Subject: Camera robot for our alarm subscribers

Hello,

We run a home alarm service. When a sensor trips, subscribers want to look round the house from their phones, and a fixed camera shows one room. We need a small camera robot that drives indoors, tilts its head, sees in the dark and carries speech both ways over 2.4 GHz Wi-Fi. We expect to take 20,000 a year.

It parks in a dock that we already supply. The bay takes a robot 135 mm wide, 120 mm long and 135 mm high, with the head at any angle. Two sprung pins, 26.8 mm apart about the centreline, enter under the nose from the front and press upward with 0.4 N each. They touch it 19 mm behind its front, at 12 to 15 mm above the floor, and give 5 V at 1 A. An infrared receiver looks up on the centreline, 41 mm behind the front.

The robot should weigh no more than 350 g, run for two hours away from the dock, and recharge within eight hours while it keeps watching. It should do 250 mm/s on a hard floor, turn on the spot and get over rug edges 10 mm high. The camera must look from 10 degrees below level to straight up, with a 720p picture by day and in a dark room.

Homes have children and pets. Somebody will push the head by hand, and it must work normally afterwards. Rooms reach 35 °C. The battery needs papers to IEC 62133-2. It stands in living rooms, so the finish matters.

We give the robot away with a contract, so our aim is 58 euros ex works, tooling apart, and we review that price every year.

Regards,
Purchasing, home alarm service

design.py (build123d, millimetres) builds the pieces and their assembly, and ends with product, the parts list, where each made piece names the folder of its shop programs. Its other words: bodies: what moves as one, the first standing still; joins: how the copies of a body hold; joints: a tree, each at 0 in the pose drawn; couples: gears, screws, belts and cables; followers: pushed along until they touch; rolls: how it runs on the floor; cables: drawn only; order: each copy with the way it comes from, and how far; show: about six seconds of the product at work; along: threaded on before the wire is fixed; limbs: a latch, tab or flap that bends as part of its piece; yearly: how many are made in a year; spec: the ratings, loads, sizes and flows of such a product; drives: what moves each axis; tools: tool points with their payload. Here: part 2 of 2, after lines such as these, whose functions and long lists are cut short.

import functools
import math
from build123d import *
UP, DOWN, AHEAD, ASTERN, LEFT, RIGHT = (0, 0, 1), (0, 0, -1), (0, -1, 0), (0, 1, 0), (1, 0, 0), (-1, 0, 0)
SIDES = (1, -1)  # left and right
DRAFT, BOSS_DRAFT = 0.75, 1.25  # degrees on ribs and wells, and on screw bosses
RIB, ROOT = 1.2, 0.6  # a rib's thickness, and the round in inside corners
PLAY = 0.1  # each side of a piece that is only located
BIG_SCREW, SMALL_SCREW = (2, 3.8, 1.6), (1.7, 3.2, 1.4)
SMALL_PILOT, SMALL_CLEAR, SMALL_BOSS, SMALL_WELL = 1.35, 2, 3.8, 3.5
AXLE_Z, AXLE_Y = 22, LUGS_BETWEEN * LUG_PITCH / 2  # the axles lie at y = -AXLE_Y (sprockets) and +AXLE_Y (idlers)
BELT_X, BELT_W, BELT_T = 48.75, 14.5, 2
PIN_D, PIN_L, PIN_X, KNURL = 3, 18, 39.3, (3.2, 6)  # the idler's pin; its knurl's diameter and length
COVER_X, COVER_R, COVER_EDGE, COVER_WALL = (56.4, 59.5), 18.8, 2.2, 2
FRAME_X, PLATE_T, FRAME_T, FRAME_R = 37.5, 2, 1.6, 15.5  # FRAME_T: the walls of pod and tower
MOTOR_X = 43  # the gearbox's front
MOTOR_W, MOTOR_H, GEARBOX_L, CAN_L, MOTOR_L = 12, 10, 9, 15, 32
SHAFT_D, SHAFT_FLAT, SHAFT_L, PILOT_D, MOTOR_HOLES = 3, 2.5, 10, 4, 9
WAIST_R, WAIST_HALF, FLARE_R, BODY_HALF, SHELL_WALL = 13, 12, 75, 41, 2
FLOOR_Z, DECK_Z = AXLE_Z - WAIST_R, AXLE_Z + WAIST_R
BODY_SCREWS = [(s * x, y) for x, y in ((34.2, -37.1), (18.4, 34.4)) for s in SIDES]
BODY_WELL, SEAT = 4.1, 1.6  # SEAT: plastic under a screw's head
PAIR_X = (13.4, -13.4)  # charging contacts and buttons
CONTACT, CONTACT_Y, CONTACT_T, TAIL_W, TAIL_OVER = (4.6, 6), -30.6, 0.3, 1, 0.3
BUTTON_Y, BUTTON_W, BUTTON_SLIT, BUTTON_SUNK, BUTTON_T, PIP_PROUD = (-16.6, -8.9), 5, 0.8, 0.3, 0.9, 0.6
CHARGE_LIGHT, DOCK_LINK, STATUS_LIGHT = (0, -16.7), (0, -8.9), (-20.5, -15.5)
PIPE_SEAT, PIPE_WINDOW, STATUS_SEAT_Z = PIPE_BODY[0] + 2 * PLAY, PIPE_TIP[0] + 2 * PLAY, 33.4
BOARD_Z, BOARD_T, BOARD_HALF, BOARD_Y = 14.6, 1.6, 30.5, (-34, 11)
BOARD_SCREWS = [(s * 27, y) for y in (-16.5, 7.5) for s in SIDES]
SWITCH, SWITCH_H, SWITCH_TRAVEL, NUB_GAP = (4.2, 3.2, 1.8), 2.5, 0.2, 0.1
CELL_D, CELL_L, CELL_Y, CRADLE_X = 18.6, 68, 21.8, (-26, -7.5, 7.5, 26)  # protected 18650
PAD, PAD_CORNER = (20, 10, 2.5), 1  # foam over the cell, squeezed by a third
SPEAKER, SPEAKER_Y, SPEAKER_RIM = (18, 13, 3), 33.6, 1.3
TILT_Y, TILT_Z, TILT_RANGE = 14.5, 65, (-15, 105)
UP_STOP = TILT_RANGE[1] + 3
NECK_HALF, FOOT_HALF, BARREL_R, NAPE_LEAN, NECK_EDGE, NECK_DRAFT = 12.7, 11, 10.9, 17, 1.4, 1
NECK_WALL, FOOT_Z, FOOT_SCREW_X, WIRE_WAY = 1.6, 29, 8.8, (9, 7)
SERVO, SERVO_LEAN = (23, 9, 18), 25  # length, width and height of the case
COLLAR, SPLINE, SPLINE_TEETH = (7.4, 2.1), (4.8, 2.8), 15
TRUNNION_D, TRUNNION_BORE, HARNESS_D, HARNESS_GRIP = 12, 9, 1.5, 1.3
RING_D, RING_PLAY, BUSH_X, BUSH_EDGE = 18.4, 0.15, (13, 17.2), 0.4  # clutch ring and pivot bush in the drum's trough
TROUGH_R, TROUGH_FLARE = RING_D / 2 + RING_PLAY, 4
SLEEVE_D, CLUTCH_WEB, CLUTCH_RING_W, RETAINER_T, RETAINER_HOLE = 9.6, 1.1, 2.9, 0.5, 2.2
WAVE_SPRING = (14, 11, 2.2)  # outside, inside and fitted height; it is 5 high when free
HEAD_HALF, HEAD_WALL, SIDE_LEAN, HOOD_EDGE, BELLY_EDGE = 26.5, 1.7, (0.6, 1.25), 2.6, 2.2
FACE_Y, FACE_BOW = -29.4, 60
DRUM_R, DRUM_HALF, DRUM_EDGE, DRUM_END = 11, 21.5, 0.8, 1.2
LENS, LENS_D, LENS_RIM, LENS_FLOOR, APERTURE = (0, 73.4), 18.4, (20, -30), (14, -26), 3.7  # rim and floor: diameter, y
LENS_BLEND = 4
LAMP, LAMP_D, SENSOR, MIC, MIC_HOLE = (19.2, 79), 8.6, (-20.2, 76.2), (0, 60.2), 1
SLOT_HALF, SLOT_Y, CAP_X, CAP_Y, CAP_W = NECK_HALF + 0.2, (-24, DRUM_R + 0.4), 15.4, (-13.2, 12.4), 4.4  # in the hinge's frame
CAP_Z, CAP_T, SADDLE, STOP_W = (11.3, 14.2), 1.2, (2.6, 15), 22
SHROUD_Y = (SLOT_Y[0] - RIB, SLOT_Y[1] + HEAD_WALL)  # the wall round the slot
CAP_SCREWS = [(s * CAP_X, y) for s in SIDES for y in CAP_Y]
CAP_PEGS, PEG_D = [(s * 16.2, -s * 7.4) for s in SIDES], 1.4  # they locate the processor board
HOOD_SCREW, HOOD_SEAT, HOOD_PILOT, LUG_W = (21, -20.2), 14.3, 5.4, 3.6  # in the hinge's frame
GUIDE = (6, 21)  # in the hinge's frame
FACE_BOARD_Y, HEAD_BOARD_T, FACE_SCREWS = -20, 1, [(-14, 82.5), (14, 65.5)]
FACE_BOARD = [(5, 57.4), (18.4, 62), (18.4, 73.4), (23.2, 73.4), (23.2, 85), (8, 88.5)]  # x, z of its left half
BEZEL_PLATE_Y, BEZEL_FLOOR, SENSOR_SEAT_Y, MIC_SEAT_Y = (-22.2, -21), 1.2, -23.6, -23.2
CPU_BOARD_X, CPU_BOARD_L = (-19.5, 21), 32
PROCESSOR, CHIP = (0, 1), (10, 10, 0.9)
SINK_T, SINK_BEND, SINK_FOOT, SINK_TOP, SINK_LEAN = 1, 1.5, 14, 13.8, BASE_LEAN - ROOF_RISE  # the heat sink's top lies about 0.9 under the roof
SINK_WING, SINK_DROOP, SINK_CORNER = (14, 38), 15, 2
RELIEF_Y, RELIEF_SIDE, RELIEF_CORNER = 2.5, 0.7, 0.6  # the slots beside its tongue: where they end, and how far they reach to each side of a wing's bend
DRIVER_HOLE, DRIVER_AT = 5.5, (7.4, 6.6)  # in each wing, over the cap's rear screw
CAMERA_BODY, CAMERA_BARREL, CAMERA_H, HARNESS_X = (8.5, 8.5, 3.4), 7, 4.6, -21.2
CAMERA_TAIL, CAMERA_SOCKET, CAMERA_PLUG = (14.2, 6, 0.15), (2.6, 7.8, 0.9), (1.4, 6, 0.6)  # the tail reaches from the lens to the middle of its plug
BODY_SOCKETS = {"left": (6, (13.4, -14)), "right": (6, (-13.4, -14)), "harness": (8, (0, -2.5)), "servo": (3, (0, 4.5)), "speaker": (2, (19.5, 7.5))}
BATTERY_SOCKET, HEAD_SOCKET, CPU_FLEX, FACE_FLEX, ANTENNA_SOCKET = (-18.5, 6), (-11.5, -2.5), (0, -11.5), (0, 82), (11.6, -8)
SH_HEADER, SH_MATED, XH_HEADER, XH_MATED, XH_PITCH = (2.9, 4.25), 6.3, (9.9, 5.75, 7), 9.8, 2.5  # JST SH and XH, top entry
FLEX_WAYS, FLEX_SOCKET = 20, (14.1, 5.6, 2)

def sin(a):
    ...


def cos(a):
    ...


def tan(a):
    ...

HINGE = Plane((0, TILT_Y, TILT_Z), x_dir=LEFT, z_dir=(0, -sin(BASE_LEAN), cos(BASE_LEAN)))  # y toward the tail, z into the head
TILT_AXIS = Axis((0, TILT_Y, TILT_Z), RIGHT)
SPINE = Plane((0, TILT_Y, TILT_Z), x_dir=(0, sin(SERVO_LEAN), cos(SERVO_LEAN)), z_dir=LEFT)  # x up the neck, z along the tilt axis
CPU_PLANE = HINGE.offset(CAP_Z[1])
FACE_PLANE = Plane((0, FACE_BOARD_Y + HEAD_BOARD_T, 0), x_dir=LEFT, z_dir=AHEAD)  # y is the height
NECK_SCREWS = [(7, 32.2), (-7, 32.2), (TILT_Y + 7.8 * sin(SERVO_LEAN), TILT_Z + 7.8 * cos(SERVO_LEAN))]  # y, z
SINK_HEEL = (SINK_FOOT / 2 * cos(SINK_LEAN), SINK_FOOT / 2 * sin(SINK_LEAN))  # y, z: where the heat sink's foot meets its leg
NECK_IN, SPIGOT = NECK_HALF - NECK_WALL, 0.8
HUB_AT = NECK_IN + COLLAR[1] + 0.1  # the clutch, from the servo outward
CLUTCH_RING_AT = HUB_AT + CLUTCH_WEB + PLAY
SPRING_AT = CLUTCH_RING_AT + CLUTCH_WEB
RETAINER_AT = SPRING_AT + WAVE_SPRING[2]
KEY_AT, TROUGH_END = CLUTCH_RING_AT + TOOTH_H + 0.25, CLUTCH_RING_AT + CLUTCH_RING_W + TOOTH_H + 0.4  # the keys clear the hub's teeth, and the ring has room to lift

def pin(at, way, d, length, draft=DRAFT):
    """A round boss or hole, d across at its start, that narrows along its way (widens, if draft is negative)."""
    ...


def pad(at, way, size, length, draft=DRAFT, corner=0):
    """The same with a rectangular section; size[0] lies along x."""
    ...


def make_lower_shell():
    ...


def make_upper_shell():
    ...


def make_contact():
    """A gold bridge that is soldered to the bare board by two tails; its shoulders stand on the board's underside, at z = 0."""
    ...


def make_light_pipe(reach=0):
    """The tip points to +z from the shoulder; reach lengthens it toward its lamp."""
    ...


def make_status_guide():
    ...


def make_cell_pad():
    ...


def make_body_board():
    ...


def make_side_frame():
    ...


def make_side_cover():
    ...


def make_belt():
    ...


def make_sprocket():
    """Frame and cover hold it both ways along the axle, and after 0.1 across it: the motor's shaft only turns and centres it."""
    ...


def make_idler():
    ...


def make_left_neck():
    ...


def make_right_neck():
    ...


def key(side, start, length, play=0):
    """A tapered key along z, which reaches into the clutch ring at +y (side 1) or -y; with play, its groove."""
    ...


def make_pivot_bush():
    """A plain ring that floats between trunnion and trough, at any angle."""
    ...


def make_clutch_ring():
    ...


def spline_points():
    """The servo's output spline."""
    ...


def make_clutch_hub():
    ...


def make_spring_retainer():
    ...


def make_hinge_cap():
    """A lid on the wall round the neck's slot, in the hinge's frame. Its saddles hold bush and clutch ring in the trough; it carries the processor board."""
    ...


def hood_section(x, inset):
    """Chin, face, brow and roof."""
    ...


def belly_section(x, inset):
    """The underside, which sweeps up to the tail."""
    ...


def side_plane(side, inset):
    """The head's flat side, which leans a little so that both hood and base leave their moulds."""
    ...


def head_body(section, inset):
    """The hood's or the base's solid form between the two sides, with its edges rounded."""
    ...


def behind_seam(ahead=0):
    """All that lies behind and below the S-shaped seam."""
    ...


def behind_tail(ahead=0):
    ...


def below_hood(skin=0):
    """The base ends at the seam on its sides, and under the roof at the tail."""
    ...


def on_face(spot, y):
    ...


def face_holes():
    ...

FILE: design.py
def make_hood(drilled=True):
    rim_d, rim_y = LENS_RIM
    lug = [HINGE.from_local_coords((0, HOOD_SCREW[1] + v, HOOD_SEAT + w)) for v, w in ((-2.2, 0), (2.2, 0), (2.2, 6.6))]
    with BuildPart() as fittings:
        for s in SIDES:
            with BuildSketch(Plane.YZ.offset(s * HOOD_SCREW[0])):
                Polygon((FACE_Y, lug[0].Z - 0.2), *((p.Y, p.Z) for p in lug), (FACE_Y, lug[2].Z + 0.2), align=None)
            extrude(amount=LUG_W, both=True)
        add([pad((s * HOOD_SCREW[0], 0, TILT_Z), AHEAD, (LUG_W - 0.2, 30), 30, -0.55) for s in SIDES], mode=Mode.INTERSECT)
        add(pin(on_face(LENS, BEZEL_PLATE_Y[0]), AHEAD, LENS_D + 2.4, 8, -BOSS_DRAFT))
        add([pin(on_face(spot, FACE_BOARD_Y), AHEAD, SMALL_BOSS, 10, -BOSS_DRAFT) for spot in FACE_SCREWS])
        add(pin(on_face(SENSOR, SENSOR_SEAT_Y + 2), AHEAD, PIPE_SEAT + 2, 8, -DRAFT))
        add(pin(on_face(MIC, MIC_SEAT_Y), AHEAD, 3.6, 7, -DRAFT))
        add(head_body(hood_section, HEAD_WALL / 2), mode=Mode.INTERSECT)
    with BuildPart() as hood:
        add(head_body(hood_section, 0))
        with BuildSketch(Plane(on_face(LENS, 0), x_dir=LEFT, z_dir=UP)):  # the soft ring round the lens
            with BuildLine():
                flank = RadiusArc((rim_d / 2, rim_y), (rim_d / 2 + 2.4, rim_y + 2), -8)
                Polyline(flank @ 1, (0, rim_y + 2), (0, rim_y), flank @ 0)
            make_face()
        revolve(axis=Axis(on_face(LENS, 0), ASTERN))
        fillet(hood.edges(Select.NEW), LENS_BLEND)
        add(head_body(hood_section, HEAD_WALL), mode=Mode.SUBTRACT)
        add(behind_seam(), mode=Mode.SUBTRACT)
        add(behind_tail(), mode=Mode.SUBTRACT)
        add(fittings.part)
        add(face_holes(), mode=Mode.SUBTRACT)
        add([pin(on_face(SENSOR, SENSOR_SEAT_Y), AHEAD, PIPE_WINDOW, 5, 0), pin(on_face(SENSOR, SENSOR_SEAT_Y), ASTERN, PIPE_SEAT, 3, 0)], mode=Mode.SUBTRACT)
        add(pin(on_face(MIC, MIC_SEAT_Y), AHEAD, MIC_HOLE, 7, 0), mode=Mode.SUBTRACT)
        add([pin(on_face(spot, FACE_BOARD_Y), AHEAD, SMALL_PILOT, 6.2, 0) for spot in FACE_SCREWS], mode=Mode.SUBTRACT)
        if drilled:
            add([HINGE * pin((s * HOOD_SCREW[0], HOOD_SCREW[1], HOOD_SEAT), UP, SMALL_PILOT, HOOD_PILOT, 0) for s in SIDES], mode=Mode.SUBTRACT)
    return hood.part


def drum(radius, half, edge=0, flare=DRAFT):
    """A round-bottomed bar along the tilt axis, whose flanks and ends open toward the head."""
    top = 11
    with BuildPart() as bar:
        with BuildSketch(Plane.YZ):
            with BuildLine():
                arc = CenterArc((0, 0), radius, 180 + DRAFT, 180 - 2 * DRAFT)
                Polyline(arc @ 1, (radius / cos(DRAFT) + top * tan(flare), top), (-radius / cos(DRAFT) - top * tan(flare), top), arc @ 0)
            make_face()
        extrude(amount=half + 1, both=True)
        for s in SIDES:
            split(bisect_by=Plane((s * half, 0, 0), z_dir=(s, 0, -tan(DRAFT))), keep=Keep.BOTTOM)
        if edge:
            fillet(bar.edges().filter_by(lambda e: abs(e.center().X) > half - 1 and e.center().Z < top - 1), edge)
    return HINGE * bar.part


def base_openings():
    """What is sunk into the base from outside: the neck's slot and two screw wells."""
    slot = pad((0, sum(SLOT_Y) / 2, CAP_Z[0] + 0.2), DOWN, (2 * SLOT_HALF, SLOT_Y[1] - SLOT_Y[0]), 30, -0.55)
    wells = [pin((s * HOOD_SCREW[0], HOOD_SCREW[1], HOOD_SEAT - SEAT), DOWN, SMALL_WELL, 12, -DRAFT) for s in SIDES]
    return [HINGE * tool for tool in (slot, *wells)]


def cap_pilots():
    return [HINGE * pin((*spot, CAP_Z[0]), DOWN, SMALL_PILOT, 4.85, 0) for spot in CAP_SCREWS]


def up_stop():
    """The slot's rear wall runs on outside the belly, and ends flat on the nape when the head is pushed right back."""
    nape = Plane((0, FOOT_HALF, DECK_Z), x_dir=LEFT, z_dir=(0, cos(NAPE_LEAN), -sin(NAPE_LEAN)))
    lip = HINGE * pad((0, SLOT_Y[1] + HEAD_WALL / 2, 6), DOWN, (STOP_W, HEAD_WALL + 0.2), 12)
    return lip.rotate(TILT_AXIS, UP_STOP).split(nape).rotate(TILT_AXIS, -UP_STOP)


def make_head_base():
    (x, v), wall = HOOD_SCREW, HEAD_HALF - HEAD_WALL
    right, left = BUSH_X[1] + 0.2, TROUGH_END
    with BuildPart() as fittings:
        add(HINGE * pad((0, sum(SHROUD_Y) / 2, CAP_Z[0]), DOWN, (2 * (SLOT_HALF + RIB), SHROUD_Y[1] - SHROUD_Y[0]), 12, -DRAFT, 1))  # with the cap, it shuts the slot off from the boards
        add(HINGE * pad((0, sum(CAP_Y) / 2, CAP_Z[0]), DOWN, (2 * DRUM_HALF, CAP_Y[1] - CAP_Y[0] - 2), 14), mode=Mode.SUBTRACT)
        add([HINGE * pin((*spot, CAP_Z[0]), DOWN, SMALL_BOSS, 12, -BOSS_DRAFT) for spot in CAP_SCREWS])
        add([HINGE * pin((s * x, v, HOOD_SEAT), DOWN, SMALL_WELL + 2.2, 10, -DRAFT) for s in SIDES])
        add([HINGE * pad((s * (x + 3), v, HOOD_SEAT - 0.5), DOWN, (6, RIB), 10, -DRAFT) for s in SIDES])
        add([HINGE * pad((s * (wall - 0.5), GUIDE[0], GUIDE[1] - 4), DOWN, (2.8, 1), 14, -0.55) for s in SIDES])
        add([HINGE * pad((HARNESS_X - 2, s * (HARNESS_GRIP + 1) / 2, CAP_Z[0] + 1), DOWN, (5.4, 1), 10, -0.55) for s in SIDES])  # they grip the harness
        add(head_body(belly_section, HEAD_WALL / 2), mode=Mode.INTERSECT)
    with BuildPart() as base:
        add(head_body(belly_section, 0))
        add(drum(DRUM_R, DRUM_HALF, DRUM_EDGE))
        add(head_body(belly_section, HEAD_WALL), mode=Mode.SUBTRACT)
        add(drum(TROUGH_R, (left + right) / 2, flare=TROUGH_FLARE).translate(((left - right) / 2, 0, 0)), mode=Mode.SUBTRACT)
        add(drum(RING_D / 2 - 0.6, DRUM_HALF - DRUM_END), mode=Mode.SUBTRACT)
        add(below_hood(), mode=Mode.INTERSECT)
        add(fittings.part)
        add(up_stop())
        add(HINGE * (Plane.YZ * key(-1, KEY_AT, TROUGH_END + 0.2 - KEY_AT)))
        add([HINGE * pad((s * (wall - 0.8), GUIDE[0], GUIDE[1] - 4), UP, (2.2, 1), 4) for s in SIDES])  # the ribs' tips centre the hood
        add(base_openings(), mode=Mode.SUBTRACT)
        add(cap_pilots(), mode=Mode.SUBTRACT)
        add([HINGE * pin((s * x, v, HOOD_SEAT), DOWN, SMALL_CLEAR, 3, 0) for s in SIDES], mode=Mode.SUBTRACT)
    return base.part


def make_lens_bezel():
    """The black cups round lens and lamp, on one plate; z points ahead from the camera board, y up from the lens."""
    front, back = (FACE_BOARD_Y - y for y in BEZEL_PLATE_Y)
    rim, floor = FACE_BOARD_Y - LENS_RIM[1] - 0.1, FACE_BOARD_Y - LENS_FLOOR[1]
    outer, inner = LENS_D / 2 - PLAY, LENS_FLOOR[0] / 2
    lamp = Vector(LAMP[0], LAMP[1] - LENS[1])
    with BuildPart() as cup:
        add(pin(lamp + (0, 0, rim), DOWN, LAMP_D - 0.3, rim - back, -0.55))
        with Locations((0, 0, FACE_BOARD_Y - FACE_Y - FACE_BOW - 0.15)):  # its mouth follows the face
            Cylinder(FACE_BOW, 40, rotation=(90, 0, 0), mode=Mode.INTERSECT)
    with BuildPart() as bezel:
        with BuildSketch(Plane.XY.offset(back)):  # the plate
            Circle(outer + 1.1)
            with Locations(lamp / 2):
                Rectangle(lamp.length, 6, rotation=math.degrees(math.atan2(lamp.Y, lamp.X)))
        extrude(amount=front - back)
        add(cup.part)
        add([pin((0, 0, back), DOWN, 2 * outer, back), pin(lamp + (0, 0, back), DOWN, LAMP_D - 0.8, back)])
        with BuildSketch(Plane.XZ):
            Polygon((0, back), (outer + (rim - back) * tan(BOSS_DRAFT), back), (outer, rim), (outer - 0.95, rim), (inner + 0.6, floor), (inner, floor), (inner - 0.2, floor + 0.3),
                    (inner - 0.6, floor + 0.3), (inner - 0.8, floor), (0, floor), align=None)
        revolve(axis=Axis.Z)
        add(pin((0, 0, floor - BEZEL_FLOOR), DOWN, 2 * outer - 3, floor, -DRAFT), mode=Mode.SUBTRACT)
        with BuildSketch(Plane.XZ):  # a collar centres the camera by its barrel
            with Locations((CAMERA_BARREL / 2 + PLAY, floor - BEZEL_FLOOR)):
                Polygon((0, 0), (0.02, -0.7), (0.4, -1.1), (0.95, -1.1), (1, 0), align=None)
        revolve(axis=Axis.Z)
        add(pad((-outer, 0, back), DOWN, (6, CAMERA_TAIL[1] + 1), back, -DRAFT), mode=Mode.SUBTRACT)  # the way of its tail
        add(pin((0, 0, floor - BEZEL_FLOOR), UP, APERTURE, BEZEL_FLOOR, -5), mode=Mode.SUBTRACT)
        add([pin(lamp, UP, 5.2, rim, -1), pin(lamp + (0, 0, 2.6), UP, 5.2, rim, -7)], mode=Mode.SUBTRACT)
    return bezel.part


MIC_D, MIC_H = 4, 1.5


def make_mic_boot():
    """Leads the sound from the pinhole to the capsule; hood and board squeeze it by a ninth."""
    reach, grip = FACE_BOARD_Y - MIC_SEAT_Y + 0.4, 0.94 * MIC_D / 2
    with BuildPart() as boot:
        with BuildSketch(Plane.XZ):
            Polygon((grip, 0), (2.7, 0), (2.7, 2.3), (1.8, reach), (0.7, reach), (0.8, 2.4), (1.4, MIC_H), (grip, MIC_H), align=None)
        revolve(axis=Axis.Z)
    return boot.part


def make_camera_board():
    with BuildPart() as board:
        with BuildSketch():
            Polygon(*FACE_BOARD, *((-x, z) for x, z in reversed(FACE_BOARD)), align=None)
            with Locations(FACE_SCREWS):
                Circle(SMALL_CLEAR / 2, mode=Mode.SUBTRACT)
        extrude(amount=HEAD_BOARD_T)
    return board.part


def make_processor_board():
    with BuildPart() as board:
        with BuildSketch():
            with Locations((sum(CPU_BOARD_X) / 2, 0)):
                RectangleRounded(CPU_BOARD_X[1] - CPU_BOARD_X[0], CPU_BOARD_L, 2)
            with Locations(CAP_SCREWS):
                Circle(SMALL_CLEAR / 2, mode=Mode.SUBTRACT)
            with Locations(CAP_PEGS):
                Circle(PEG_D / 2 + PLAY, mode=Mode.SUBTRACT)
        extrude(amount=HEAD_BOARD_T)
    return board.part


def make_heat_sink():
    """A plate that follows the roof, and spreads the processor's heat over it. Its tongue is bent down to a foot, whose middle is the origin."""
    t, half, (span, length), (heel_y, heel_z) = SINK_T, SINK_FOOT / 2, SINK_WING, SINK_HEEL
    fold = Axis((half + RELIEF_SIDE, 0, SINK_TOP - t - SINK_BEND), ASTERN)
    with BuildPart() as wing:
        with BuildSketch(Plane.YZ.offset(half)):
            with Locations((RELIEF_Y, SINK_TOP)):
                Rectangle(RELIEF_Y + length / 2, t, align=Align.MAX)
        extrude(amount=RELIEF_SIDE)
        revolve(wing.faces().sort_by(Axis.X)[-1], fold, SINK_DROOP)
        with BuildSketch(Plane(fold.position).rotated((0, SINK_DROOP, 0)).offset(SINK_BEND)) as plan:
            Polygon((0, -length / 2), (span, -length / 2), (span, length / 2), (RELIEF_SIDE, length / 2), (RELIEF_SIDE, RELIEF_Y), (0, RELIEF_Y), align=None)
            fillet(plan.vertices().filter_by(lambda v: v.X > PLAY and abs(v.Y) > RELIEF_Y + PLAY), SINK_CORNER)
            with Locations(DRIVER_AT):
                Circle(DRIVER_HOLE / 2, mode=Mode.SUBTRACT)
        extrude(amount=t)
    with BuildPart() as sink:
        with BuildSketch(Plane.YZ):
            with BuildLine():
                FilletPolyline((-heel_y, -heel_z), SINK_HEEL, (heel_y, SINK_TOP), (-length / 2, SINK_TOP), radius=SINK_BEND + t)
                offset(amount=t, side=Side.LEFT)
            make_face()
        extrude(amount=half, both=True)
        fillet(sink.faces().sort_by(Axis.Z)[0].edges().sort_by(SortBy.LENGTH)[:2], SINK_CORNER)
        add([wing.part, wing.part.mirror(Plane.YZ)])
        fillet(sink.edges().filter_by(lambda e: abs(e.center().Y - RELIEF_Y) < PLAY and abs((e % 0).Z) > 0.9), RELIEF_CORNER)
    return sink.part


# ---------------------------------------------------------------- bought parts

ON = (Align.CENTER, Align.CENTER, Align.MIN)
UNDER = (Align.CENTER, Align.CENTER, Align.MAX)


def make_screw(size, length, pointed=True):
    """A cross-recessed pan head screw."""
    d, head, high = size
    with BuildPart() as screw:
        Cylinder(head / 2, high, align=ON)
        fillet(screw.edges().sort_by(Axis.Z)[-1], 0.45 * high)
        Cylinder(d / 2, length, align=UNDER)
        chamfer(screw.edges().sort_by(Axis.Z)[0], 0.25 * d if pointed else 0.1 * d)
        with Locations((0, 0, high)), PolarLocations(0, 2, angular_range=180):
            Box(0.55 * head, 0.25 * d, high, mode=Mode.SUBTRACT)
    return screw.part


def make_idler_pin():
    with BuildPart() as dowel:
        Cylinder(PIN_D / 2, PIN_L, align=ON)
        chamfer(dowel.edges().filter_by(GeomType.CIRCLE), 0.3)
        with BuildSketch(Plane.XY.offset(0.3)):
            Polygon(*(Vector(KNURL[0] / 2 - 0.2 * (k % 2), 0).rotate(Axis.Z, k * 10) for k in range(36)), align=None)
        extrude(amount=KNURL[1] - 0.3)
    return dowel.part


def make_wave_spring():
    with BuildPart() as spring:
        Cylinder(WAVE_SPRING[0] / 2, WAVE_SPRING[2], align=ON)
        Cylinder(WAVE_SPRING[1] / 2, WAVE_SPRING[2], align=ON, mode=Mode.SUBTRACT)
    return spring.part


def make_drive_motor():
    end = -GEARBOX_L - CAN_L
    with BuildPart() as motor:
        Box(MOTOR_W, MOTOR_H, 1.5, align=UNDER)  # the gearbox's two plates, their posts and a middle gear
        with Locations((0, 0, 1 - GEARBOX_L)):
            Box(MOTOR_W, MOTOR_H, 1, align=UNDER)
        with Locations([(s * (MOTOR_W / 2 - 1.1), s * (1.1 - MOTOR_H / 2), -0.5) for s in SIDES]):
            Cylinder(1, GEARBOX_L - 1, align=UNDER)
        with Locations((-1.8, -1.8, 0.8 - GEARBOX_L)):
            Cylinder(2.9, 3.2, align=ON)
        Cylinder(PILOT_D / 2, 0.8, align=ON)
        Cylinder(SHAFT_D / 2 + 0.03, 4, mode=Mode.SUBTRACT)
        with GridLocations(MOTOR_HOLES, 0, 2, 1):
            Cylinder(0.8, 4, mode=Mode.SUBTRACT)
        with BuildSketch(Plane.XY.offset(-GEARBOX_L)):
            Circle(MOTOR_W / 2)
            Rectangle(MOTOR_W + 1, MOTOR_H, mode=Mode.INTERSECT)
        extrude(amount=-CAN_L)
        with Locations((0, 0, end)):
            Cylinder(2.5, 1, align=UNDER)
        with Locations((-4, 0, end), (4, 0, end)):
            Box(0.4, 1.8, 3, align=UNDER)  # terminals
        with Locations((0, 0, end - 2)):
            Box(MOTOR_W, MOTOR_H, 1, align=UNDER)  # encoder board
            Cylinder(0.5, 4, align=UNDER)
        with Locations((0, 0, -MOTOR_L)):
            Cylinder(3.8, 3, align=ON)  # encoder magnet
    return motor.part


def make_drive_shaft():
    with BuildPart() as shaft:
        with Locations((0, 0, -4.5)):
            Cylinder(SHAFT_D / 2, SHAFT_L + 4.5, align=ON)
        with Locations((0, SHAFT_FLAT - SHAFT_D / 2, 1)):
            Box(SHAFT_D, SHAFT_D, SHAFT_L, align=(Align.CENTER, Align.MIN, Align.MIN), mode=Mode.SUBTRACT)
        with BuildSketch(Plane.XY.offset(-4.5)):  # the last gear
            Circle(3.3)
            with PolarLocations(3.5, 22):
                Rectangle(0.9, 0.5)
        extrude(amount=2.8)
    return shaft.part


def make_servo_case():
    length, width, height = SERVO
    with BuildPart() as case:
        with Locations(((width - length) / 2, 0)):
            Box(length, width, height, align=UNDER)
        fillet(case.edges().filter_by(Axis.Z), 1)
        Cylinder(COLLAR[0] / 2, COLLAR[1], align=ON)
        Cylinder(SPLINE[0] / 2 + 0.03, 8, mode=Mode.SUBTRACT)
    return case.part


def make_servo_output():
    with BuildPart() as output:
        with Locations((0, 0, COLLAR[1] + 0.1)):
            Cylinder(SPLINE[0] / 2, COLLAR[1] + 4, align=UNDER)
        with BuildSketch(Plane.XY.offset(COLLAR[1] + 0.1)):
            Polygon(*spline_points(), align=None)
        extrude(amount=SPLINE[1])
        with Locations((0, 0, COLLAR[1] + 0.1 + SPLINE[1])):
            Cylinder(1, 5, align=UNDER, mode=Mode.SUBTRACT)
    return output.part


def make_battery():
    with BuildPart() as cell:
        Cylinder(CELL_D / 2, CELL_L)
        fillet(cell.edges().filter_by(GeomType.CIRCLE), 0.8)
    return cell.part


def make_speaker():
    """The diaphragm faces +z."""
    with BuildPart() as speaker:
        with BuildSketch():
            RectangleRounded(*SPEAKER[:2], 1.2)
        extrude(amount=SPEAKER[2] / 2, both=True)
        with BuildSketch(Plane.XY.offset(SPEAKER[2] / 2)):
            RectangleRounded(SPEAKER[0] - 4.4, SPEAKER[1] - 3, 2)
        extrude(amount=-0.6, mode=Mode.SUBTRACT)
    return speaker.part


def make_switch():
    with BuildPart() as switch:
        Box(*SWITCH, align=ON)
        with Locations((0, 0, 0.8)):
            Cylinder(1.13, SWITCH[2], align=ON, mode=Mode.SUBTRACT)
    return switch.part


def make_switch_plunger():
    with BuildPart() as plunger:
        with Locations((0, 0, SWITCH_H)):
            Cylinder(1.1, SWITCH_H - 0.8 - SWITCH_TRAVEL, align=UNDER)
    return plunger.part


def make_link_led():
    with BuildPart() as led:
        Cylinder(1.5, 5.2, align=ON)
        fillet(led.edges().sort_by(Axis.Z)[-1], 1.4)
        Cylinder(1.9, 1, align=ON)
        with GridLocations(2.54, 0, 2, 1):
            Box(0.5, 0.5, BOARD_T + 1, align=UNDER)
    return led.part


def make_socket(size):
    """A top-entry header; its shroud grips the plug, and a rib in it keys the plug."""
    with BuildPart() as socket:
        Box(*size, align=ON)
        with Locations((0, 0, 1.2)):
            add(make_plug((size[0] - 0.04, size[1] - 0.04, size[2]), size[2] + 2), mode=Mode.SUBTRACT)
    return socket.part


def make_plug(size, mated):
    with BuildPart() as plug:
        Box(size[0] - 1, size[1] - 0.9, mated - 1.2, align=ON)
        with Locations((0, size[1] / 2 - 0.45, 0)):
            Box(0.8, 0.8, size[2] - 1.2, align=ON, mode=Mode.SUBTRACT)
        with Locations((0, 0, size[2] - 1.2)):
            Box(*size[:2], mated - size[2], align=ON)
    return plug.part


def sh(ways):
    return (ways + 2, *SH_HEADER)


def make_flex_socket():
    with BuildPart() as socket:
        Box(*FLEX_SOCKET, align=ON)
        with Locations((0, -FLEX_SOCKET[1] / 2, 0.9)):
            Box((FLEX_WAYS + 1) / 2 + 0.1, 6, 0.4, mode=Mode.SUBTRACT)
    return socket.part


def make_camera():
    """The module sticks to the board by its back; its flexible tail leaves to -x, and rises to a stiffened board-to-board plug."""
    reach, wide, thick = CAMERA_TAIL
    top = CAMERA_SOCKET[2]
    run = [(0, 0.1), (3.9 - reach, 0.1), (2 - reach, top), (-1.8 - reach, top)]
    with BuildPart() as camera:
        Box(*CAMERA_BODY, align=ON)
        Cylinder(CAMERA_BARREL / 2, CAMERA_H, align=ON)
        with BuildSketch(Plane.XZ):
            Polygon(*((x, z + thick) for x, z in run), *reversed(run), align=None)
        extrude(amount=wide / 2, both=True)
        with Locations((-reach, 0, top)):
            Box(3.6, CAMERA_SOCKET[1] + 0.4, 0.4, align=ON)
            Box(*CAMERA_PLUG, align=UNDER)
    return camera.part


def make_camera_socket():
    with BuildPart() as socket:
        Box(*CAMERA_SOCKET, align=ON)
        with Locations((0, 0, CAMERA_SOCKET[2])):
            Box(CAMERA_PLUG[0] - 0.04, CAMERA_PLUG[1] - 0.04, CAMERA_PLUG[2], align=UNDER, mode=Mode.SUBTRACT)
    return socket.part


def make_light_sensor():
    with BuildPart() as sensor:
        Box(1.25, 2, 0.85, align=ON)
    return sensor.part


def make_camera_lens():
    with BuildPart() as lens:
        Cylinder(APERTURE / 2 - 0.25, FACE_BOARD_Y - LENS_FLOOR[1] - CAMERA_H, align=ON)
        fillet(lens.edges().sort_by(Axis.Z)[-1], 0.4)
    return lens.part


def make_lamp():
    with BuildPart() as lamp:
        Cylinder(1.7, 3.1, align=ON)
        fillet(lamp.edges().sort_by(Axis.Z)[-1], 1.6)
        Box(3.5, 3.5, 0.8, align=ON)
    return lamp.part


def make_microphone():
    with BuildPart() as capsule:
        Cylinder(MIC_D / 2, MIC_H, align=ON)
        fillet(capsule.edges().sort_by(Axis.Z)[-1], 0.2)
    return capsule.part


def make_processor():
    with BuildPart() as chip:
        Box(*CHIP, align=ON)
    return chip.part


def make_antenna_socket():
    with BuildPart() as socket:
        Box(2.6, 2.6, 0.4, align=ON)
        Cylinder(1, 2.2, align=ON)
    return socket.part


def make_antenna():
    with BuildPart() as film:
        with BuildSketch():
            RectangleRounded(20, 6, 1)
        extrude(amount=0.3)
    return film.part


# ---------------------------------------------------------------- assembly


def at(point, way, x_dir=None):
    """A place whose z points that way."""
    return Location(Plane(point, x_dir=x_dir, z_dir=way))


def abeam(side, x, y=0, z=AXLE_Z):
    """A place on the left (1) or right (-1), with z outward and x to the rear."""
    return at((side * x, y, z), (side, 0, 0), ASTERN)


def on_axis(side, x):
    """A place on the tilt axis, with z outward and y into the head."""
    return at((side * x, TILT_Y, TILT_Z), (side, 0, 0), HINGE.y_dir * side)


BOARD_TOP = BOARD_Z + BOARD_T
cpu_top, face_front = Location(CPU_PLANE.offset(HEAD_BOARD_T)), Location(FACE_PLANE.offset(HEAD_BOARD_T))
body_socket = {name: Pos(*spot, BOARD_TOP) for name, (_, spot) in BODY_SOCKETS.items()}
battery_socket, head_socket, seated = Pos(*BATTERY_SOCKET, BOARD_TOP), cpu_top * Pos(*HEAD_SOCKET) * Rot(0, 0, 90), Pos(0, 0, 1.2)
cpu_flex, face_flex = cpu_top * Pos(*CPU_FLEX), Location(FACE_PLANE) * Pos(*FACE_FLEX) * Rot(0, 180, 0)
antenna = Location(side_plane(1, HEAD_WALL)) * Pos(0, -0.5) * Rot(0, 0, 22) * Rot(180, 0, 0)

if __name__ == "__main__":
    frame, cover, belt, sprocket, idler, idler_pin = make_side_frame(), make_side_cover(), make_belt(), make_sprocket(), make_idler(), make_idler_pin()
    motor, shaft, contact, pipe = make_drive_motor(), make_drive_shaft(), make_contact(), make_light_pipe()
    switch, plunger, flex = make_switch(), make_switch_plunger(), make_flex_socket()
    big_screw, short_screw, long_screw = make_screw(BIG_SCREW, 8), make_screw(SMALL_SCREW, 6), make_screw(SMALL_SCREW, 8)
    motor_screw = make_screw((1.6, 3.2, 1.3), 3, False)
    socket, plug = {n: make_socket(sh(n)) for n in (2, 3, 6, 8)}, {n: make_plug(sh(n), SH_MATED) for n in (2, 3, 6, 8)}
    assembly = Compound(children=[
        Location() * make_lower_shell(),  # Lower shell-1
        Location() * make_upper_shell(),  # Upper shell-1
        *[abeam(s, FRAME_X) * frame for s in SIDES],  # Side frame
        *[abeam(s, COVER_X[0]) * cover for s in SIDES],  # Side cover
        *[abeam(s, BELT_X) * belt for s in SIDES],  # Belt
        *[abeam(s, BELT_X, -AXLE_Y) * sprocket for s in SIDES],  # Sprocket
        *[abeam(s, BELT_X, AXLE_Y) * idler for s in SIDES],  # Idler
        *[abeam(s, PIN_X, AXLE_Y) * idler_pin for s in SIDES],  # Idler pin
        *[abeam(s, MOTOR_X, -AXLE_Y) * motor for s in SIDES],  # Drive motor
        *[abeam(s, MOTOR_X, -AXLE_Y) * shaft for s in SIDES],  # Drive shaft
        *[abeam(s, MOTOR_X + FRAME_T, -AXLE_Y + t * MOTOR_HOLES / 2) * motor_screw for s in SIDES for t in SIDES],  # Motor screw
        Pos(0, 0, BOARD_Z) * make_body_board(),  # Body board-1
        *[Pos(x, CONTACT_Y, BOARD_Z) * contact for x in PAIR_X],  # Charging contact
        *[at((x, BUTTON_Y[0], BOARD_Z), DOWN, LEFT) * switch for x in PAIR_X],  # Switch
        *[at((x, BUTTON_Y[0], BOARD_Z), DOWN, LEFT) * plunger for x in PAIR_X],  # Switch plunger
        at((*DOCK_LINK, BOARD_Z), DOWN, LEFT) * make_link_led(),  # Dock link LED-1
        at((*CHARGE_LIGHT, FLOOR_Z + SHELL_WALL), DOWN) * pipe,  # Light pipe-1
        at(on_face(SENSOR, SENSOR_SEAT_Y), AHEAD) * pipe,  # Light pipe-2
        Pos(*STATUS_LIGHT, STATUS_SEAT_Z) * make_status_guide(),  # Status light guide-1
        at((0, CELL_Y, AXLE_Z), LEFT) * make_battery(),  # Battery-1
        Pos(0, CELL_Y, DECK_Z - SHELL_WALL - PAD[2]) * make_cell_pad(),  # Battery pad-1
        at((0, SPEAKER_Y, AXLE_Z), ASTERN, LEFT) * make_speaker(),  # Speaker-1
        *[body_socket[n] * socket[6] for n in ("left", "right")],  # Motor socket
        *[body_socket[n] * seated * plug[6] for n in ("left", "right")],  # Motor plug
        *[place * socket[8] for place in (body_socket["harness"], head_socket)],  # Harness socket
        *[place * seated * plug[8] for place in (body_socket["harness"], head_socket)],  # Harness plug
        body_socket["servo"] * socket[3],  # Servo socket-1
        body_socket["servo"] * seated * plug[3],  # Servo plug-1
        body_socket["speaker"] * socket[2],  # Speaker socket-1
        body_socket["speaker"] * seated * plug[2],  # Speaker plug-1
        battery_socket * make_socket(XH_HEADER),  # Battery socket-1
        battery_socket * seated * make_plug(XH_HEADER, XH_MATED),  # Battery plug-1
        Location() * make_left_neck(),  # Left neck half-1
        Location() * make_right_neck(),  # Right neck half-1

        Location(SPINE.offset(NECK_IN)) * make_servo_case(),  # Tilt servo-1
        on_axis(1, NECK_IN) * make_servo_output(),  # Servo output-1
        on_axis(1, HUB_AT) * make_clutch_hub(),  # Clutch hub-1
        on_axis(1, CLUTCH_RING_AT) * make_clutch_ring(),  # Clutch ring-1
        on_axis(1, SPRING_AT) * make_wave_spring(),  # Clutch spring-1
        on_axis(1, RETAINER_AT) * make_spring_retainer(),  # Spring retainer-1
        on_axis(1, RETAINER_AT + RETAINER_T) * make_screw((2, 4, 1.6), 5, False),  # Hub screw-1
        on_axis(-1, BUSH_X[0]) * make_pivot_bush(),  # Pivot bush-1
        Location() * make_head_base(),  # Head base-1
        Location(HINGE) * make_hinge_cap(),  # Hinge cap-1
        Location(CPU_PLANE) * make_processor_board(),  # Processor board-1
        cpu_top * Pos(*PROCESSOR) * make_processor(),  # Processor-1
        cpu_top * Pos(*PROCESSOR, CHIP[2]) * Rot(-SINK_LEAN, 0, 0) * make_heat_sink(),  # Heat sink-1
        *[place * flex for place in (cpu_flex, face_flex)],  # Flex socket
        cpu_top * Pos(*ANTENNA_SOCKET) * make_antenna_socket(),  # Antenna socket-1
        antenna * make_antenna(),  # Antenna-1
        Location() * make_hood(),  # Hood-1
        face_front * Pos(*LENS) * make_lens_bezel(),  # Lens bezel-1
        Location(FACE_PLANE) * make_camera_board(),  # Camera board-1
        face_front * Pos(*LENS) * make_camera(),  # Camera-1
        face_front * Pos(*LENS, CAMERA_H) * make_camera_lens(),  # Camera lens-1
        face_front * Pos(LENS[0] - CAMERA_TAIL[0], LENS[1]) * make_camera_socket(),  # Camera socket-1
        face_front * Pos(*SENSOR) * make_light_sensor(),  # Light sensor-1
        face_front * Pos(*LAMP) * make_lamp(),  # Infrared lamp-1
        face_front * Pos(*MIC) * make_microphone(),  # Microphone-1
        face_front * Pos(*MIC) * make_mic_boot(),  # Microphone boot-1
        *[at((x, y, AXLE_Z - SEAT), DOWN) * big_screw for x, y in BODY_SCREWS],  # Body screw
        *[at((s * FOOT_SCREW_X, 0, FOOT_Z - SEAT), DOWN) * big_screw for s in SIDES],  # Body screw
        *[Pos(x, y, BOARD_TOP) * short_screw for x, y in BOARD_SCREWS],  # Short screw
        *[at(on_face(spot, FACE_BOARD_Y + HEAD_BOARD_T), ASTERN) * short_screw for spot in FACE_SCREWS],  # Short screw
        *[Location(HINGE) * at((s * HOOD_SCREW[0], HOOD_SCREW[1], HOOD_SEAT - SEAT), DOWN) * short_screw for s in SIDES],  # Short screw
        *[at((SPIGOT + SEAT, y, z), LEFT) * long_screw for y, z in NECK_SCREWS],  # Long screw
        *[cpu_top * Pos(*spot) * long_screw for spot in CAP_SCREWS],  # Long screw
    ])


def copies(name, *numbers):
    return [f"{name}-{n}" for n in numbers]


def made(folder, material, finish, **more):
    return {"folder": folder, "material": material, "finish": finish, **more}


def bought(name, material, finish, grams, **more):
    return {"bought": name, "material": material, "finish": finish, "grams": grams, **more}


def spot_on(place, x=0, y=0, z=0):
    return [round(v, 2) for v in (place * Pos(x, y, z)).position]


def lead(body, place, point, way):
    """A cable's point and direction, given in a place's own frame."""
    return [body, spot_on(place, *point), [round(v, 3) for v in (place * Pos(*way)).position - place.position]]


def cable(d, colour, *points):
    return {"d": d, "finish": f"{colour} plastic", "through": list(points)}


def row(colours, pitch=1):
    """The wires of a lead, each with its place beside the plug's middle."""
    names = colours.split()
    return [((k - (len(names) - 1) / 2) * pitch, name) for k, name in enumerate(names)]


def tapped(d, pitch, x, top, deep):
    return {"male": False, "d": d, "pitch": pitch, "from": [x, 0, top], "to": [x, 0, top - deep]}


WHITE, BLACK, PLUG_WHITE = "#f4f4f4 plastic", "#232325 plastic", "#e8e2d0 plastic"
GEARMOTOR = "micro metal gear motor N20, 6 V, 200 rpm, encoder"
TILT_SERVO = "micro servo 23 x 9 x 18 without ears, metal gears 300:1, potentiometer, 180 degrees, 5 V, 0.2 N m"
TACT_SWITCH = "tactile switch PTS810, 4.2 x 3.2 x 2.5, surface mount, 1.6 N"
CAMERA = "camera module OV5647, 5 megapixels, 70 degrees, dual-band filter for daylight and 850 nm, 8.5 x 8.5 x 6, 2.8 V, self-adhesive, with flexible tail and 24-way plug"
TRACKS = (("left", 1, 1), ("right", -1, 2))  # name, side, copy
TONGUE_HALF = BUTTON_W / 2 - BUTTON_SLIT + 0.03
SH_TOP, FLEX_MOUTH, ENCODER_X = (0, 0, SH_MATED), (0, -FLEX_SOCKET[1] / 2, 0.9), MOTOR_X - GEARBOX_L - CAN_L - 2.5
world, hinge, spine = Location(), Location(HINGE), Location(SPINE)
INTO_HEAD, OFF_NECK = list(HINGE.z_dir), [0, -sin(30), -cos(30)]
SWING_ON = {"at": spot_on(hinge, 0, -34, 2), "axis": RIGHT, "angle": 32}  # the base swings about its chin, so that the trough's key rises into the ring
OUT_OF_HEAD = [-v for v in INTO_HEAD]
SOCKETS = [("Motor", 1), ("Motor", 2), ("Harness", 1), ("Servo", 1), ("Speaker", 1), ("Battery", 1)]
CLUTCH = ["Clutch hub-1", "Clutch ring-1", "Clutch spring-1", "Spring retainer-1", "Hub screw-1"]
FACE_PARTS = ["Camera socket-1", "Light sensor-1", "Infrared lamp-1", "Microphone-1"]


def put(names, way=None, travel=30, **more):
    return {"put": [names] if isinstance(names, str) else names, **({"from": list(way), "travel": travel} if way else {}), **more}


product = {
    "name": "Tracked home camera robot",
    "yearly": 20000,
    "pieces": {
        "Lower shell": made("lower_shell", "ABS", WHITE),
        "Upper shell": made("upper_shell", "ABS", WHITE),
        "Side frame": made("side_frame", "ABS", BLACK),
        "Side cover": made("side_cover", "ABS", WHITE),
        "Belt": made("belt", "silicone", "#77787a rubber"),
        "Sprocket": made("sprocket", "acetal (POM)", BLACK),
        "Idler": made("idler", "acetal (POM)", BLACK),
        "Body board": made("body_board", "FR4", "green"),
        "Charging contact": made("charging_contact", "brass C260", "gold"),
        "Light pipe": made("light_pipe", "PC", "clear"),
        "Status light guide": made("status_guide", "PC", "clear"),
        "Battery pad": made("battery_pad", "foam", "dark grey foam"),
        "Left neck half": made("left_neck", "ABS", BLACK),
        "Right neck half": made("right_neck", "ABS", BLACK),
        "Clutch hub": made("clutch_hub", "acetal (POM)", "white plastic"),
        "Clutch ring": made("clutch_ring", "PA6", PLUG_WHITE),
        "Spring retainer": made("spring_retainer", "stainless spring steel 301", "steel"),
        "Pivot bush": made("pivot_bush", "acetal (POM)", "white plastic"),
        "Head base": made("head_base", "ABS", BLACK),
        "Hinge cap": made("hinge_cap", "PC", BLACK),  # its stand-offs carry the hot processor board
        "Processor board": made("processor_board", "FR4", "green"),
        "Heat sink": made("heat_sink", "aluminium 1050-H14", "black anodised aluminium"),  # its foot is stuck to the processor with thermal epoxy
        "Hood": made("hood", "ABS", WHITE),
        "Lens bezel": made("lens_bezel", "ABS", "#0c0c0e plastic"),
        "Camera board": made("camera_board", "FR4", "green"),
        "Microphone boot": made("mic_boot", "silicone", "black rubber"),
        "Idler pin": bought(f"knurled pin {PIN_D} x {PIN_L}, hardened and ground, straight knurl {KNURL[0]} x {KNURL[1]} at one end", "steel", "steel", 1),
        "Clutch spring": bought("crest-to-crest wave spring with shim ends, for bore 14 and shaft 10, free 5, 22 N at 2.2, 8 N/mm", "stainless steel", "steel", 0.5),
        "Processor": bought("720p video processor with memory, QFN 10 x 10, 0.9 W", "epoxy", "black plastic", 0.3),
        "Drive motor": bought(GEARMOTOR, "steel", "zinc steel", 10.5, threads=[tapped(1.6, 0.35, s * MOTOR_HOLES / 2, 0, 1.5) for s in SIDES]),
        "Drive shaft": bought(GEARMOTOR, "steel", "steel", 1.5),
        "Tilt servo": bought(TILT_SERVO, "PA6-GF30", "#26356e plastic", 10),
        "Servo output": bought(TILT_SERVO, "brass", "brass", 0.8, threads=[tapped(2, 0.4, 0, COLLAR[1] + 0.1 + SPLINE[1], 5)]),
        "Battery": bought("lithium-ion cell 18650, 3.6 V, 3400 mAh, at most 68 long with its protection board, with thermistor and lead", "steel", "#2f6fb8 plastic", 50),
        "Speaker": bought("micro speaker 18 x 13 x 3, 8 ohm, 0.7 W, with lead", "steel", "zinc steel", 1.8),
        "Switch": bought(TACT_SWITCH, "PA6", "zinc steel", 0.05),
        "Switch plunger": bought(TACT_SWITCH, "PA6", "black plastic", 0.01),
        "Dock link LED": bought("infrared LED 3 mm, 940 nm, 20 mA", "epoxy", "#101018 plastic", 0.1),
        "Camera": bought(CAMERA, "PC", "black plastic", 0.6),
        "Camera lens": bought(CAMERA, "glass", "#d8384a plastic", 0.02),
        "Camera socket": bought("board-to-board socket SlimStack 502426, 24 ways, 0.4 pitch", "LCP", "black plastic", 0.03),
        "Light sensor": bought("ambient light phototransistor TEMT6200, 0805", "epoxy", "clear", 0.01),
        "Infrared lamp": bought("infrared LED 3535, 850 nm, two junctions, 2.8 V, 50 mA", "silicone", "chrome", 0.05),
        "Microphone": bought("surface-mount electret microphone, 4 across, -42 dB", "aluminium", "aluminium", 0.05),
        "Antenna": bought("film antenna 2.4 GHz, 20 x 6, self-adhesive, with U.FL lead", "polyimide", "#b8762a plastic", 0.3),
        "Antenna socket": bought("U.FL coaxial socket with its plug", "brass", "gold", 0.05),
        "Flex socket": bought(f"flat cable socket FH12, {FLEX_WAYS} ways, 0.5 pitch", "PA6", PLUG_WHITE, 0.3),
        **{f"{name} {half}": bought(f"JST {series} {kind}, {ways} ways", "PA6", PLUG_WHITE, round(0.04 * ways, 2))
           for name, series, ways in (("Motor", "SH", 6), ("Harness", "SH", 8), ("Servo", "SH", 3), ("Speaker", "SH", 2), ("Battery", "XH", 3))
           for half, kind in (("socket", "header"), ("plug", "keyed plug"))},
        "Body screw": {"bought": "TAPPING 2x8"},
        "Short screw": {"bought": "TAPPING 1.7x6"},
        "Long screw": {"bought": "TAPPING 1.7x8"},
        "Motor screw": {"bought": "ISO7045 M1.6x3"},  # with a patch of thread lock
        "Hub screw": {"bought": "ISO7045 M2x5"},  # with a patch of thread lock
    },
    "bodies": {
        "body": ["Lower shell-1"],
        **{f"{name} sprocket": [f"Sprocket-{n}", f"Drive shaft-{n}"] for name, _, n in TRACKS},
        **{f"{name} idler": [f"Idler-{n}"] for name, _, n in TRACKS},
        **{f"{name} plunger": [f"Switch plunger-{n}"] for name, n in (("reset", 1), ("power", 2))},
        "head": ["Head base-1", "Hood-1", "Servo output-1", *CLUTCH, "Pivot bush-1", "Hinge cap-1", "Processor board-1", "Processor-1", "Heat sink-1",
                 *copies("Flex socket", 1, 2), "Harness socket-2", "Harness plug-2", "Antenna-1", "Antenna socket-1", "Lens bezel-1", "Camera board-1", *FACE_PARTS, "Camera-1", "Camera lens-1",
                 "Microphone boot-1", "Light pipe-2", *copies("Short screw", 5, 6, 7, 8), *copies("Long screw", 4, 5, 6, 7)],
    },
    # A sprocket needs no join: the shaft's flat turns it, and it lies between the frame's collar and the cover
    "joins": [
        *[[f"{a}-{n}", f"{b}-{n}", how] for n in (1, 2) for a, b, how in (("Idler pin", "Side frame", "press"), ("Side cover", "Side frame", "snap"))],
        *[[name, "Body board-1", "solder"] for name in (*copies("Charging contact", 1, 2), *copies("Switch", 1, 2), "Dock link LED-1", *(f"{a} socket-{n}" for a, n in SOCKETS))],
        *[[f"{a} plug-{n}", f"{a} socket-{n}", "press"] for a, n in (*SOCKETS, ("Harness", 2))],  # a plug's friction lock, which a hand undoes
        ["Camera-1", "Camera socket-1", "press"], ["Camera-1", "Camera board-1", "glue"],
        *[[name, "Processor board-1", "solder"] for name in ("Processor-1", "Harness socket-2", "Flex socket-1", "Antenna socket-1")],
        *[[name, "Camera board-1", "solder"] for name in (*FACE_PARTS, "Flex socket-2")],
        ["Light pipe-1", "Lower shell-1", "glue"], ["Light pipe-2", "Hood-1", "glue"], ["Status light guide-1", "Upper shell-1", "glue"], ["Heat sink-1", "Processor-1", "glue"],
        ["Battery pad-1", "Upper shell-1", "glue"], ["Speaker-1", "Lower shell-1", "glue"], ["Antenna-1", "Head base-1", "glue"],
    ],
    "joints": [
        *[{"name": f"{name} track", "type": "hinge", "on": "body", "moves": f"{name} sprocket", "at": [s * BELT_X, -AXLE_Y, AXLE_Z], "axis": LEFT} for name, s, _ in TRACKS],
        *[{"name": f"{name} idler", "type": "hinge", "on": "body", "moves": f"{name} idler", "at": [s * BELT_X, AXLE_Y, AXLE_Z], "axis": LEFT} for name, s, _ in TRACKS],
        # The range is the controller's. A hand meets the stops beyond it: the slot's front edge on the neck at -17, its rear lip on the nape at UP_STOP.
        # A sweep from end to end brings a slipped clutch within the 7 degrees from which its teeth drop back in; the shunt finds both stops, and so the zero
        {"name": "head tilt", "type": "hinge", "on": "body", "moves": "head", "at": [0, TILT_Y, TILT_Z], "axis": RIGHT, "range": TILT_RANGE},
        *[{"name": f"{name} switch", "type": "slide", "on": "body", "moves": f"{name} plunger", "at": [x, BUTTON_Y[0], BOARD_Z - SWITCH_H], "axis": UP, "range": [0, SWITCH_TRAVEL]} for name, x in zip(("reset", "power"), PAIR_X)],
    ],
    "limbs": [{"name": f"{name} button", "of": "Lower shell-1", "box": [[x - TONGUE_HALF, BUTTON_Y[0] - TONGUE_HALF, FLOOR_Z - 1], [x + TONGUE_HALF, BUTTON_Y[1] - 1, BOARD_Z - 2]],
               "at": [x, BUTTON_Y[1] - 1, FLOOR_Z + BUTTON_SUNK + BUTTON_T / 2], "axis": RIGHT, "range": [0, 2.5]} for name, x in zip(("reset", "power"), PAIR_X)],
    "followers": [{"joint": f"{name} switch", "between": [f"Switch plunger-{n}", f"{name} button"], "toward": -1} for name, n in (("reset", 1), ("power", 2))],
    "couples": [{"follows": f"{name} idler", "drive": f"{name} track", "between": [f"Sprocket-{n}", f"Idler-{n}"], "belt": f"Belt-{n}"} for name, _, n in TRACKS],
    "rolls": {"along": AHEAD, "wheels": [[f"{name} track", f"Sprocket-{n}"] for name, _, n in TRACKS]},
    "drives": [
        *[{"joint": f"{name} track", "by": [f"Drive motor-{n}", f"Drive shaft-{n}"], "rated": 0.015, "peak": 0.045, "speed": 840} for name, _, n in TRACKS],
        {"joint": "head tilt", "by": ["Tilt servo-1", "Servo output-1"], "rated": 0.065, "peak": 0.2, "speed": 120},
    ],
    # Supply rails:
    #   dock 5 V 1 A (an accessory of its own): the two contacts and a switch against reversal. It feeds the head by a diode, past the cell,
    #     and the TP4056 charger, which watches the cell's thermistor: 0.8 A, 0.5 A while the head is on, or 0.3 A while the speaker plays
    #   cell 3.6 V, 1.3 A on average and 3.3 A for half a second with all drives stalled at 3.0 V, the lowest cut-off: its own protection board, the battery lead and a 4 A fuse
    #   drives' 5 V 1.15 A: an MT3608 converter on the cell, behind an AO3401A switch: 2 x 0.32 A tracks, encoders, 0.5 A servo
    #   head's 5 V 0.6 A: a second MT3608 and switch, on dock or cell: 0.37 A head with radio and lamp, 0.15 A speaker
    #   3.3 V 0.1 A: AP2112 on the body board, always on, for controller and accelerometer, which also work on the 2.9 V that a cell at 3.0 V leaves them
    #   head 3.3, 1.8 and 0.9 V (processor board): three converters on the harness's two 5 V wires. The flat cable takes the 1.8 V (0.07 A) to the camera, and the 3.3 V (0.09 A) to the lamp and the 2.8 V regulator
    # Each track's motor: one bridge of the DRV8833, and its encoder: two inputs of the STM32, all by its six-way lead.
    # The servo and its potentiometer: one pulse output, a switch and a shunt, by the three-way lead. The speaker: the PAM8302, by its own lead.
    # Camera, lamp, light sensor and microphone: the processor, by the flat cable. The antenna: the radio module, by its coaxial lead.
    # There is no brake and no stop button: 0.5 s without commands stops the bridges, a stall seen by an encoder stops them and then turns both belts back 50 mm, 0.35 A for 0.3 s opens the servo's switch, and the power button opens both rails' switches.
    "cables": [
        # Harness, servo lead and flat cable have a loop of slack, so that top and hood lift far enough to reach their plugs
        cable(HARNESS_D, "black", lead("body", body_socket["harness"], SH_TOP, (0, -0.5, 1)), lead("body", world, (1.5, -8, 26), (0.4, -1, 0)), lead("body", world, (4.5, -17, 26), AHEAD),
              lead("body", world, (-1.5, -23, 25.5), RIGHT), lead("body", world, (-7.5, -17, 25), ASTERN), lead("body", world, (-6, -6, 24), (0.4, 1, 0)), lead("body", world, (-2.5, 0.5, FOOT_Z + 0.5), (0, 0.15, 1)),
              lead("body", spine, (-18, 0, -9), LEFT), lead("body", spine, (-5.6, 0, -9), LEFT), lead("body", spine, (0, 0, -14.2), DOWN), lead("head", hinge, (-19.2, 0, 5), UP), lead("head", hinge, (HARNESS_X, 0, CAP_Z[0] + 1), UP),
              lead("head", head_socket, (0, 10, SH_MATED), UP), lead("head", head_socket, (0, 5, SH_MATED + 5), AHEAD), lead("head", head_socket, SH_TOP, DOWN)),
        *[cable(0.7, colour, lead("body", spine, (SERVO[1] / 2 - SERVO[0], 0, -u), RIGHT), lead("body", world, (1.5 - u, 1, FOOT_Z + 1), DOWN),
                *(lead("body", world, (x, y, z - 0.8 * u), way) for x, y, z, way in ((8, -3.5, 24.6, (1, -0.5, 0)), (17, -5.5, 24.6, LEFT), (22, -0.5, 25, ASTERN), (17, 4.5, 25.6, RIGHT), (4, 4.5, 25.9, RIGHT))),
                lead("body", body_socket["servo"], (u, 0, SH_MATED), DOWN)) for u, colour in row("orange red brown")],
        *[cable(0.6, colour, lead("body", world, (s * ENCODER_X, -AXLE_Y - s * u, AXLE_Z + MOTOR_H / 2), UP), lead("body", body_socket[name], (u, -5.5, SH_MATED + 8), ASTERN),
                lead("body", body_socket[name], (u, 0, SH_MATED), DOWN)) for name, s, _ in TRACKS for u, colour in row("red blue yellow green black white")],
        *[cable(1.1, colour, lead("body", world, (3.5 - CELL_L / 2 + u / 2, CELL_Y - CELL_D / 2 * cos(30), AXLE_Z + CELL_D / 2 * sin(30)), (0, -cos(30), sin(30))),
                lead("body", battery_socket, (u - 4.4, 0.6 - u / 2, XH_MATED + 4.6), (1, -0.2, 0)), lead("body", battery_socket, (u, 0, XH_MATED), DOWN)) for u, colour in row("red black yellow", XH_PITCH)],
        *[cable(0.7, colour, lead("body", body_socket["speaker"], (u, 0, SH_MATED), UP), lead("body", world, (16.5 + u, CELL_Y, AXLE_Z + CELL_D / 2 + 0.9), (-0.2, 1, 0)),
                lead("body", world, (13.5 + u, SPEAKER_Y - 1, AXLE_Z + 4.5), (-0.2, 0.4, -1)), lead("body", world, (SPEAKER[0] / 2, SPEAKER_Y, AXLE_Z - u), RIGHT)) for u, colour in row("red black")],
        cable(0.3, "white", lead("head", cpu_flex, FLEX_MOUTH, AHEAD), lead("head", face_flex, (0, -9, 8.5), ASTERN), lead("head", face_flex, (0, 3, 8.5), ASTERN), lead("head", face_flex, (0, 5, 6.5), DOWN),
              lead("head", face_flex, (0, 3, 4.5), AHEAD), lead("head", face_flex, (0, -12, 4.5), AHEAD), lead("head", face_flex, (0, -13.8, 2.7), DOWN), lead("head", face_flex, (0, -12, 0.9), ASTERN), lead("head", face_flex, FLEX_MOUTH, ASTERN)),
        cable(0.8, "black", lead("head", cpu_top * Pos(*ANTENNA_SOCKET), (1, 0, 1.8), LEFT), lead("head", antenna, (7, 0, 0.7), LEFT)),
    ],
    "tools": [{"on": "Camera-1", "at": on_face(LENS, LENS_FLOOR[1]), "payload_kg": 0}],
    "order": [
        {"group": "body board", "steps": [put("Body board-1"), put([f"{a} socket-{n}" for a, n in SOCKETS], UP), put([*copies("Switch", 1, 2), *copies("Switch plunger", 1, 2)], DOWN), put(["Dock link LED-1", *copies("Charging contact", 1, 2)], DOWN)]},
        *[{"group": f"{name} drive", "steps": [put(f"Side frame-{n}"), put([f"Drive motor-{n}", f"Drive shaft-{n}"], (-s, 0, 0), 40), put(copies("Motor screw", 2 * n - 1, 2 * n), (s, 0, 0)), put(f"Idler pin-{n}", (s, 0, 0))]} for name, s, n in TRACKS],
        {"group": "camera board", "steps": [put("Camera board-1"), put(FACE_PARTS, AHEAD), put("Flex socket-2", ASTERN), put(["Camera-1", "Camera lens-1"], AHEAD), put("Microphone boot-1", AHEAD)]},
        {"group": "hood", "steps": [put("Hood-1"), put(["Light pipe-2", "Lens bezel-1"], ASTERN, 70), put("@camera board", ASTERN, 70), put(copies("Short screw", 5, 6), ASTERN, 70)]},
        {"group": "processor board", "steps": [put("Processor board-1"), put(["Processor-1", "Harness socket-2", "Flex socket-1", "Antenna socket-1"], INTO_HEAD)]},
        {"group": "head and neck", "steps": [
            put("Left neck half-1"), put(["Tilt servo-1", "Servo output-1"], RIGHT), put("Right neck half-1", RIGHT), put(copies("Long screw", 1, 2, 3), LEFT),
            put("Pivot bush-1", RIGHT), *[put(name, LEFT) for name in CLUTCH],
            put("Head base-1", OFF_NECK, 90, turn=SWING_ON),
            put("Antenna-1", path=[[-3, 0, 0], [40 * v for v in INTO_HEAD]]), put("Hinge cap-1", INTO_HEAD, 40), put("@processor board", INTO_HEAD, 40),
            put(copies("Long screw", 4, 5, 6, 7), INTO_HEAD), put("Harness plug-2", INTO_HEAD), put("Heat sink-1", INTO_HEAD), put("@hood", AHEAD, 70), put(copies("Short screw", 7, 8), OUT_OF_HEAD)]},
        {"group": "top", "steps": [put("Upper shell-1"), put(["Status light guide-1", "Battery pad-1"], DOWN), put("@head and neck", UP), put(copies("Body screw", 5, 6), DOWN)]},
        put("Lower shell-1"), put(["Light pipe-1", "Speaker-1"], UP), put("@body board", UP), put(copies("Short screw", 1, 2, 3, 4), UP),
        put("@left drive", UP, 40), put("@right drive", UP, 40), put("Battery-1", UP), put([f"{a} plug-{n}" for a, n in SOCKETS], UP),
        put("@top", UP, 40), put(copies("Body screw", 1, 2, 3, 4), DOWN),
        *[step for _, s, n in TRACKS for step in (put([f"Sprocket-{n}", f"Idler-{n}"], (s, 0, 0)), put(f"Belt-{n}", (s, 0, 0)), put(f"Side cover-{n}", (s, 0, 0)))],
    ],
    "show": [
        {"move": {"roll": 120}, "seconds": 1.5},
        {"move": {"head tilt": 80}, "seconds": 1},
        {"move": {"head tilt": -15}, "seconds": 1},
        {"light": True, "seconds": 0.5},
        {"move": {"roll": 0, "head tilt": 0}, "seconds": 1.5},
    ],
    "spec": {"size": [119, 99, 99], "grams": 300, "volts": 3.6, "watts": 4.8, "run_hours": 2},
}
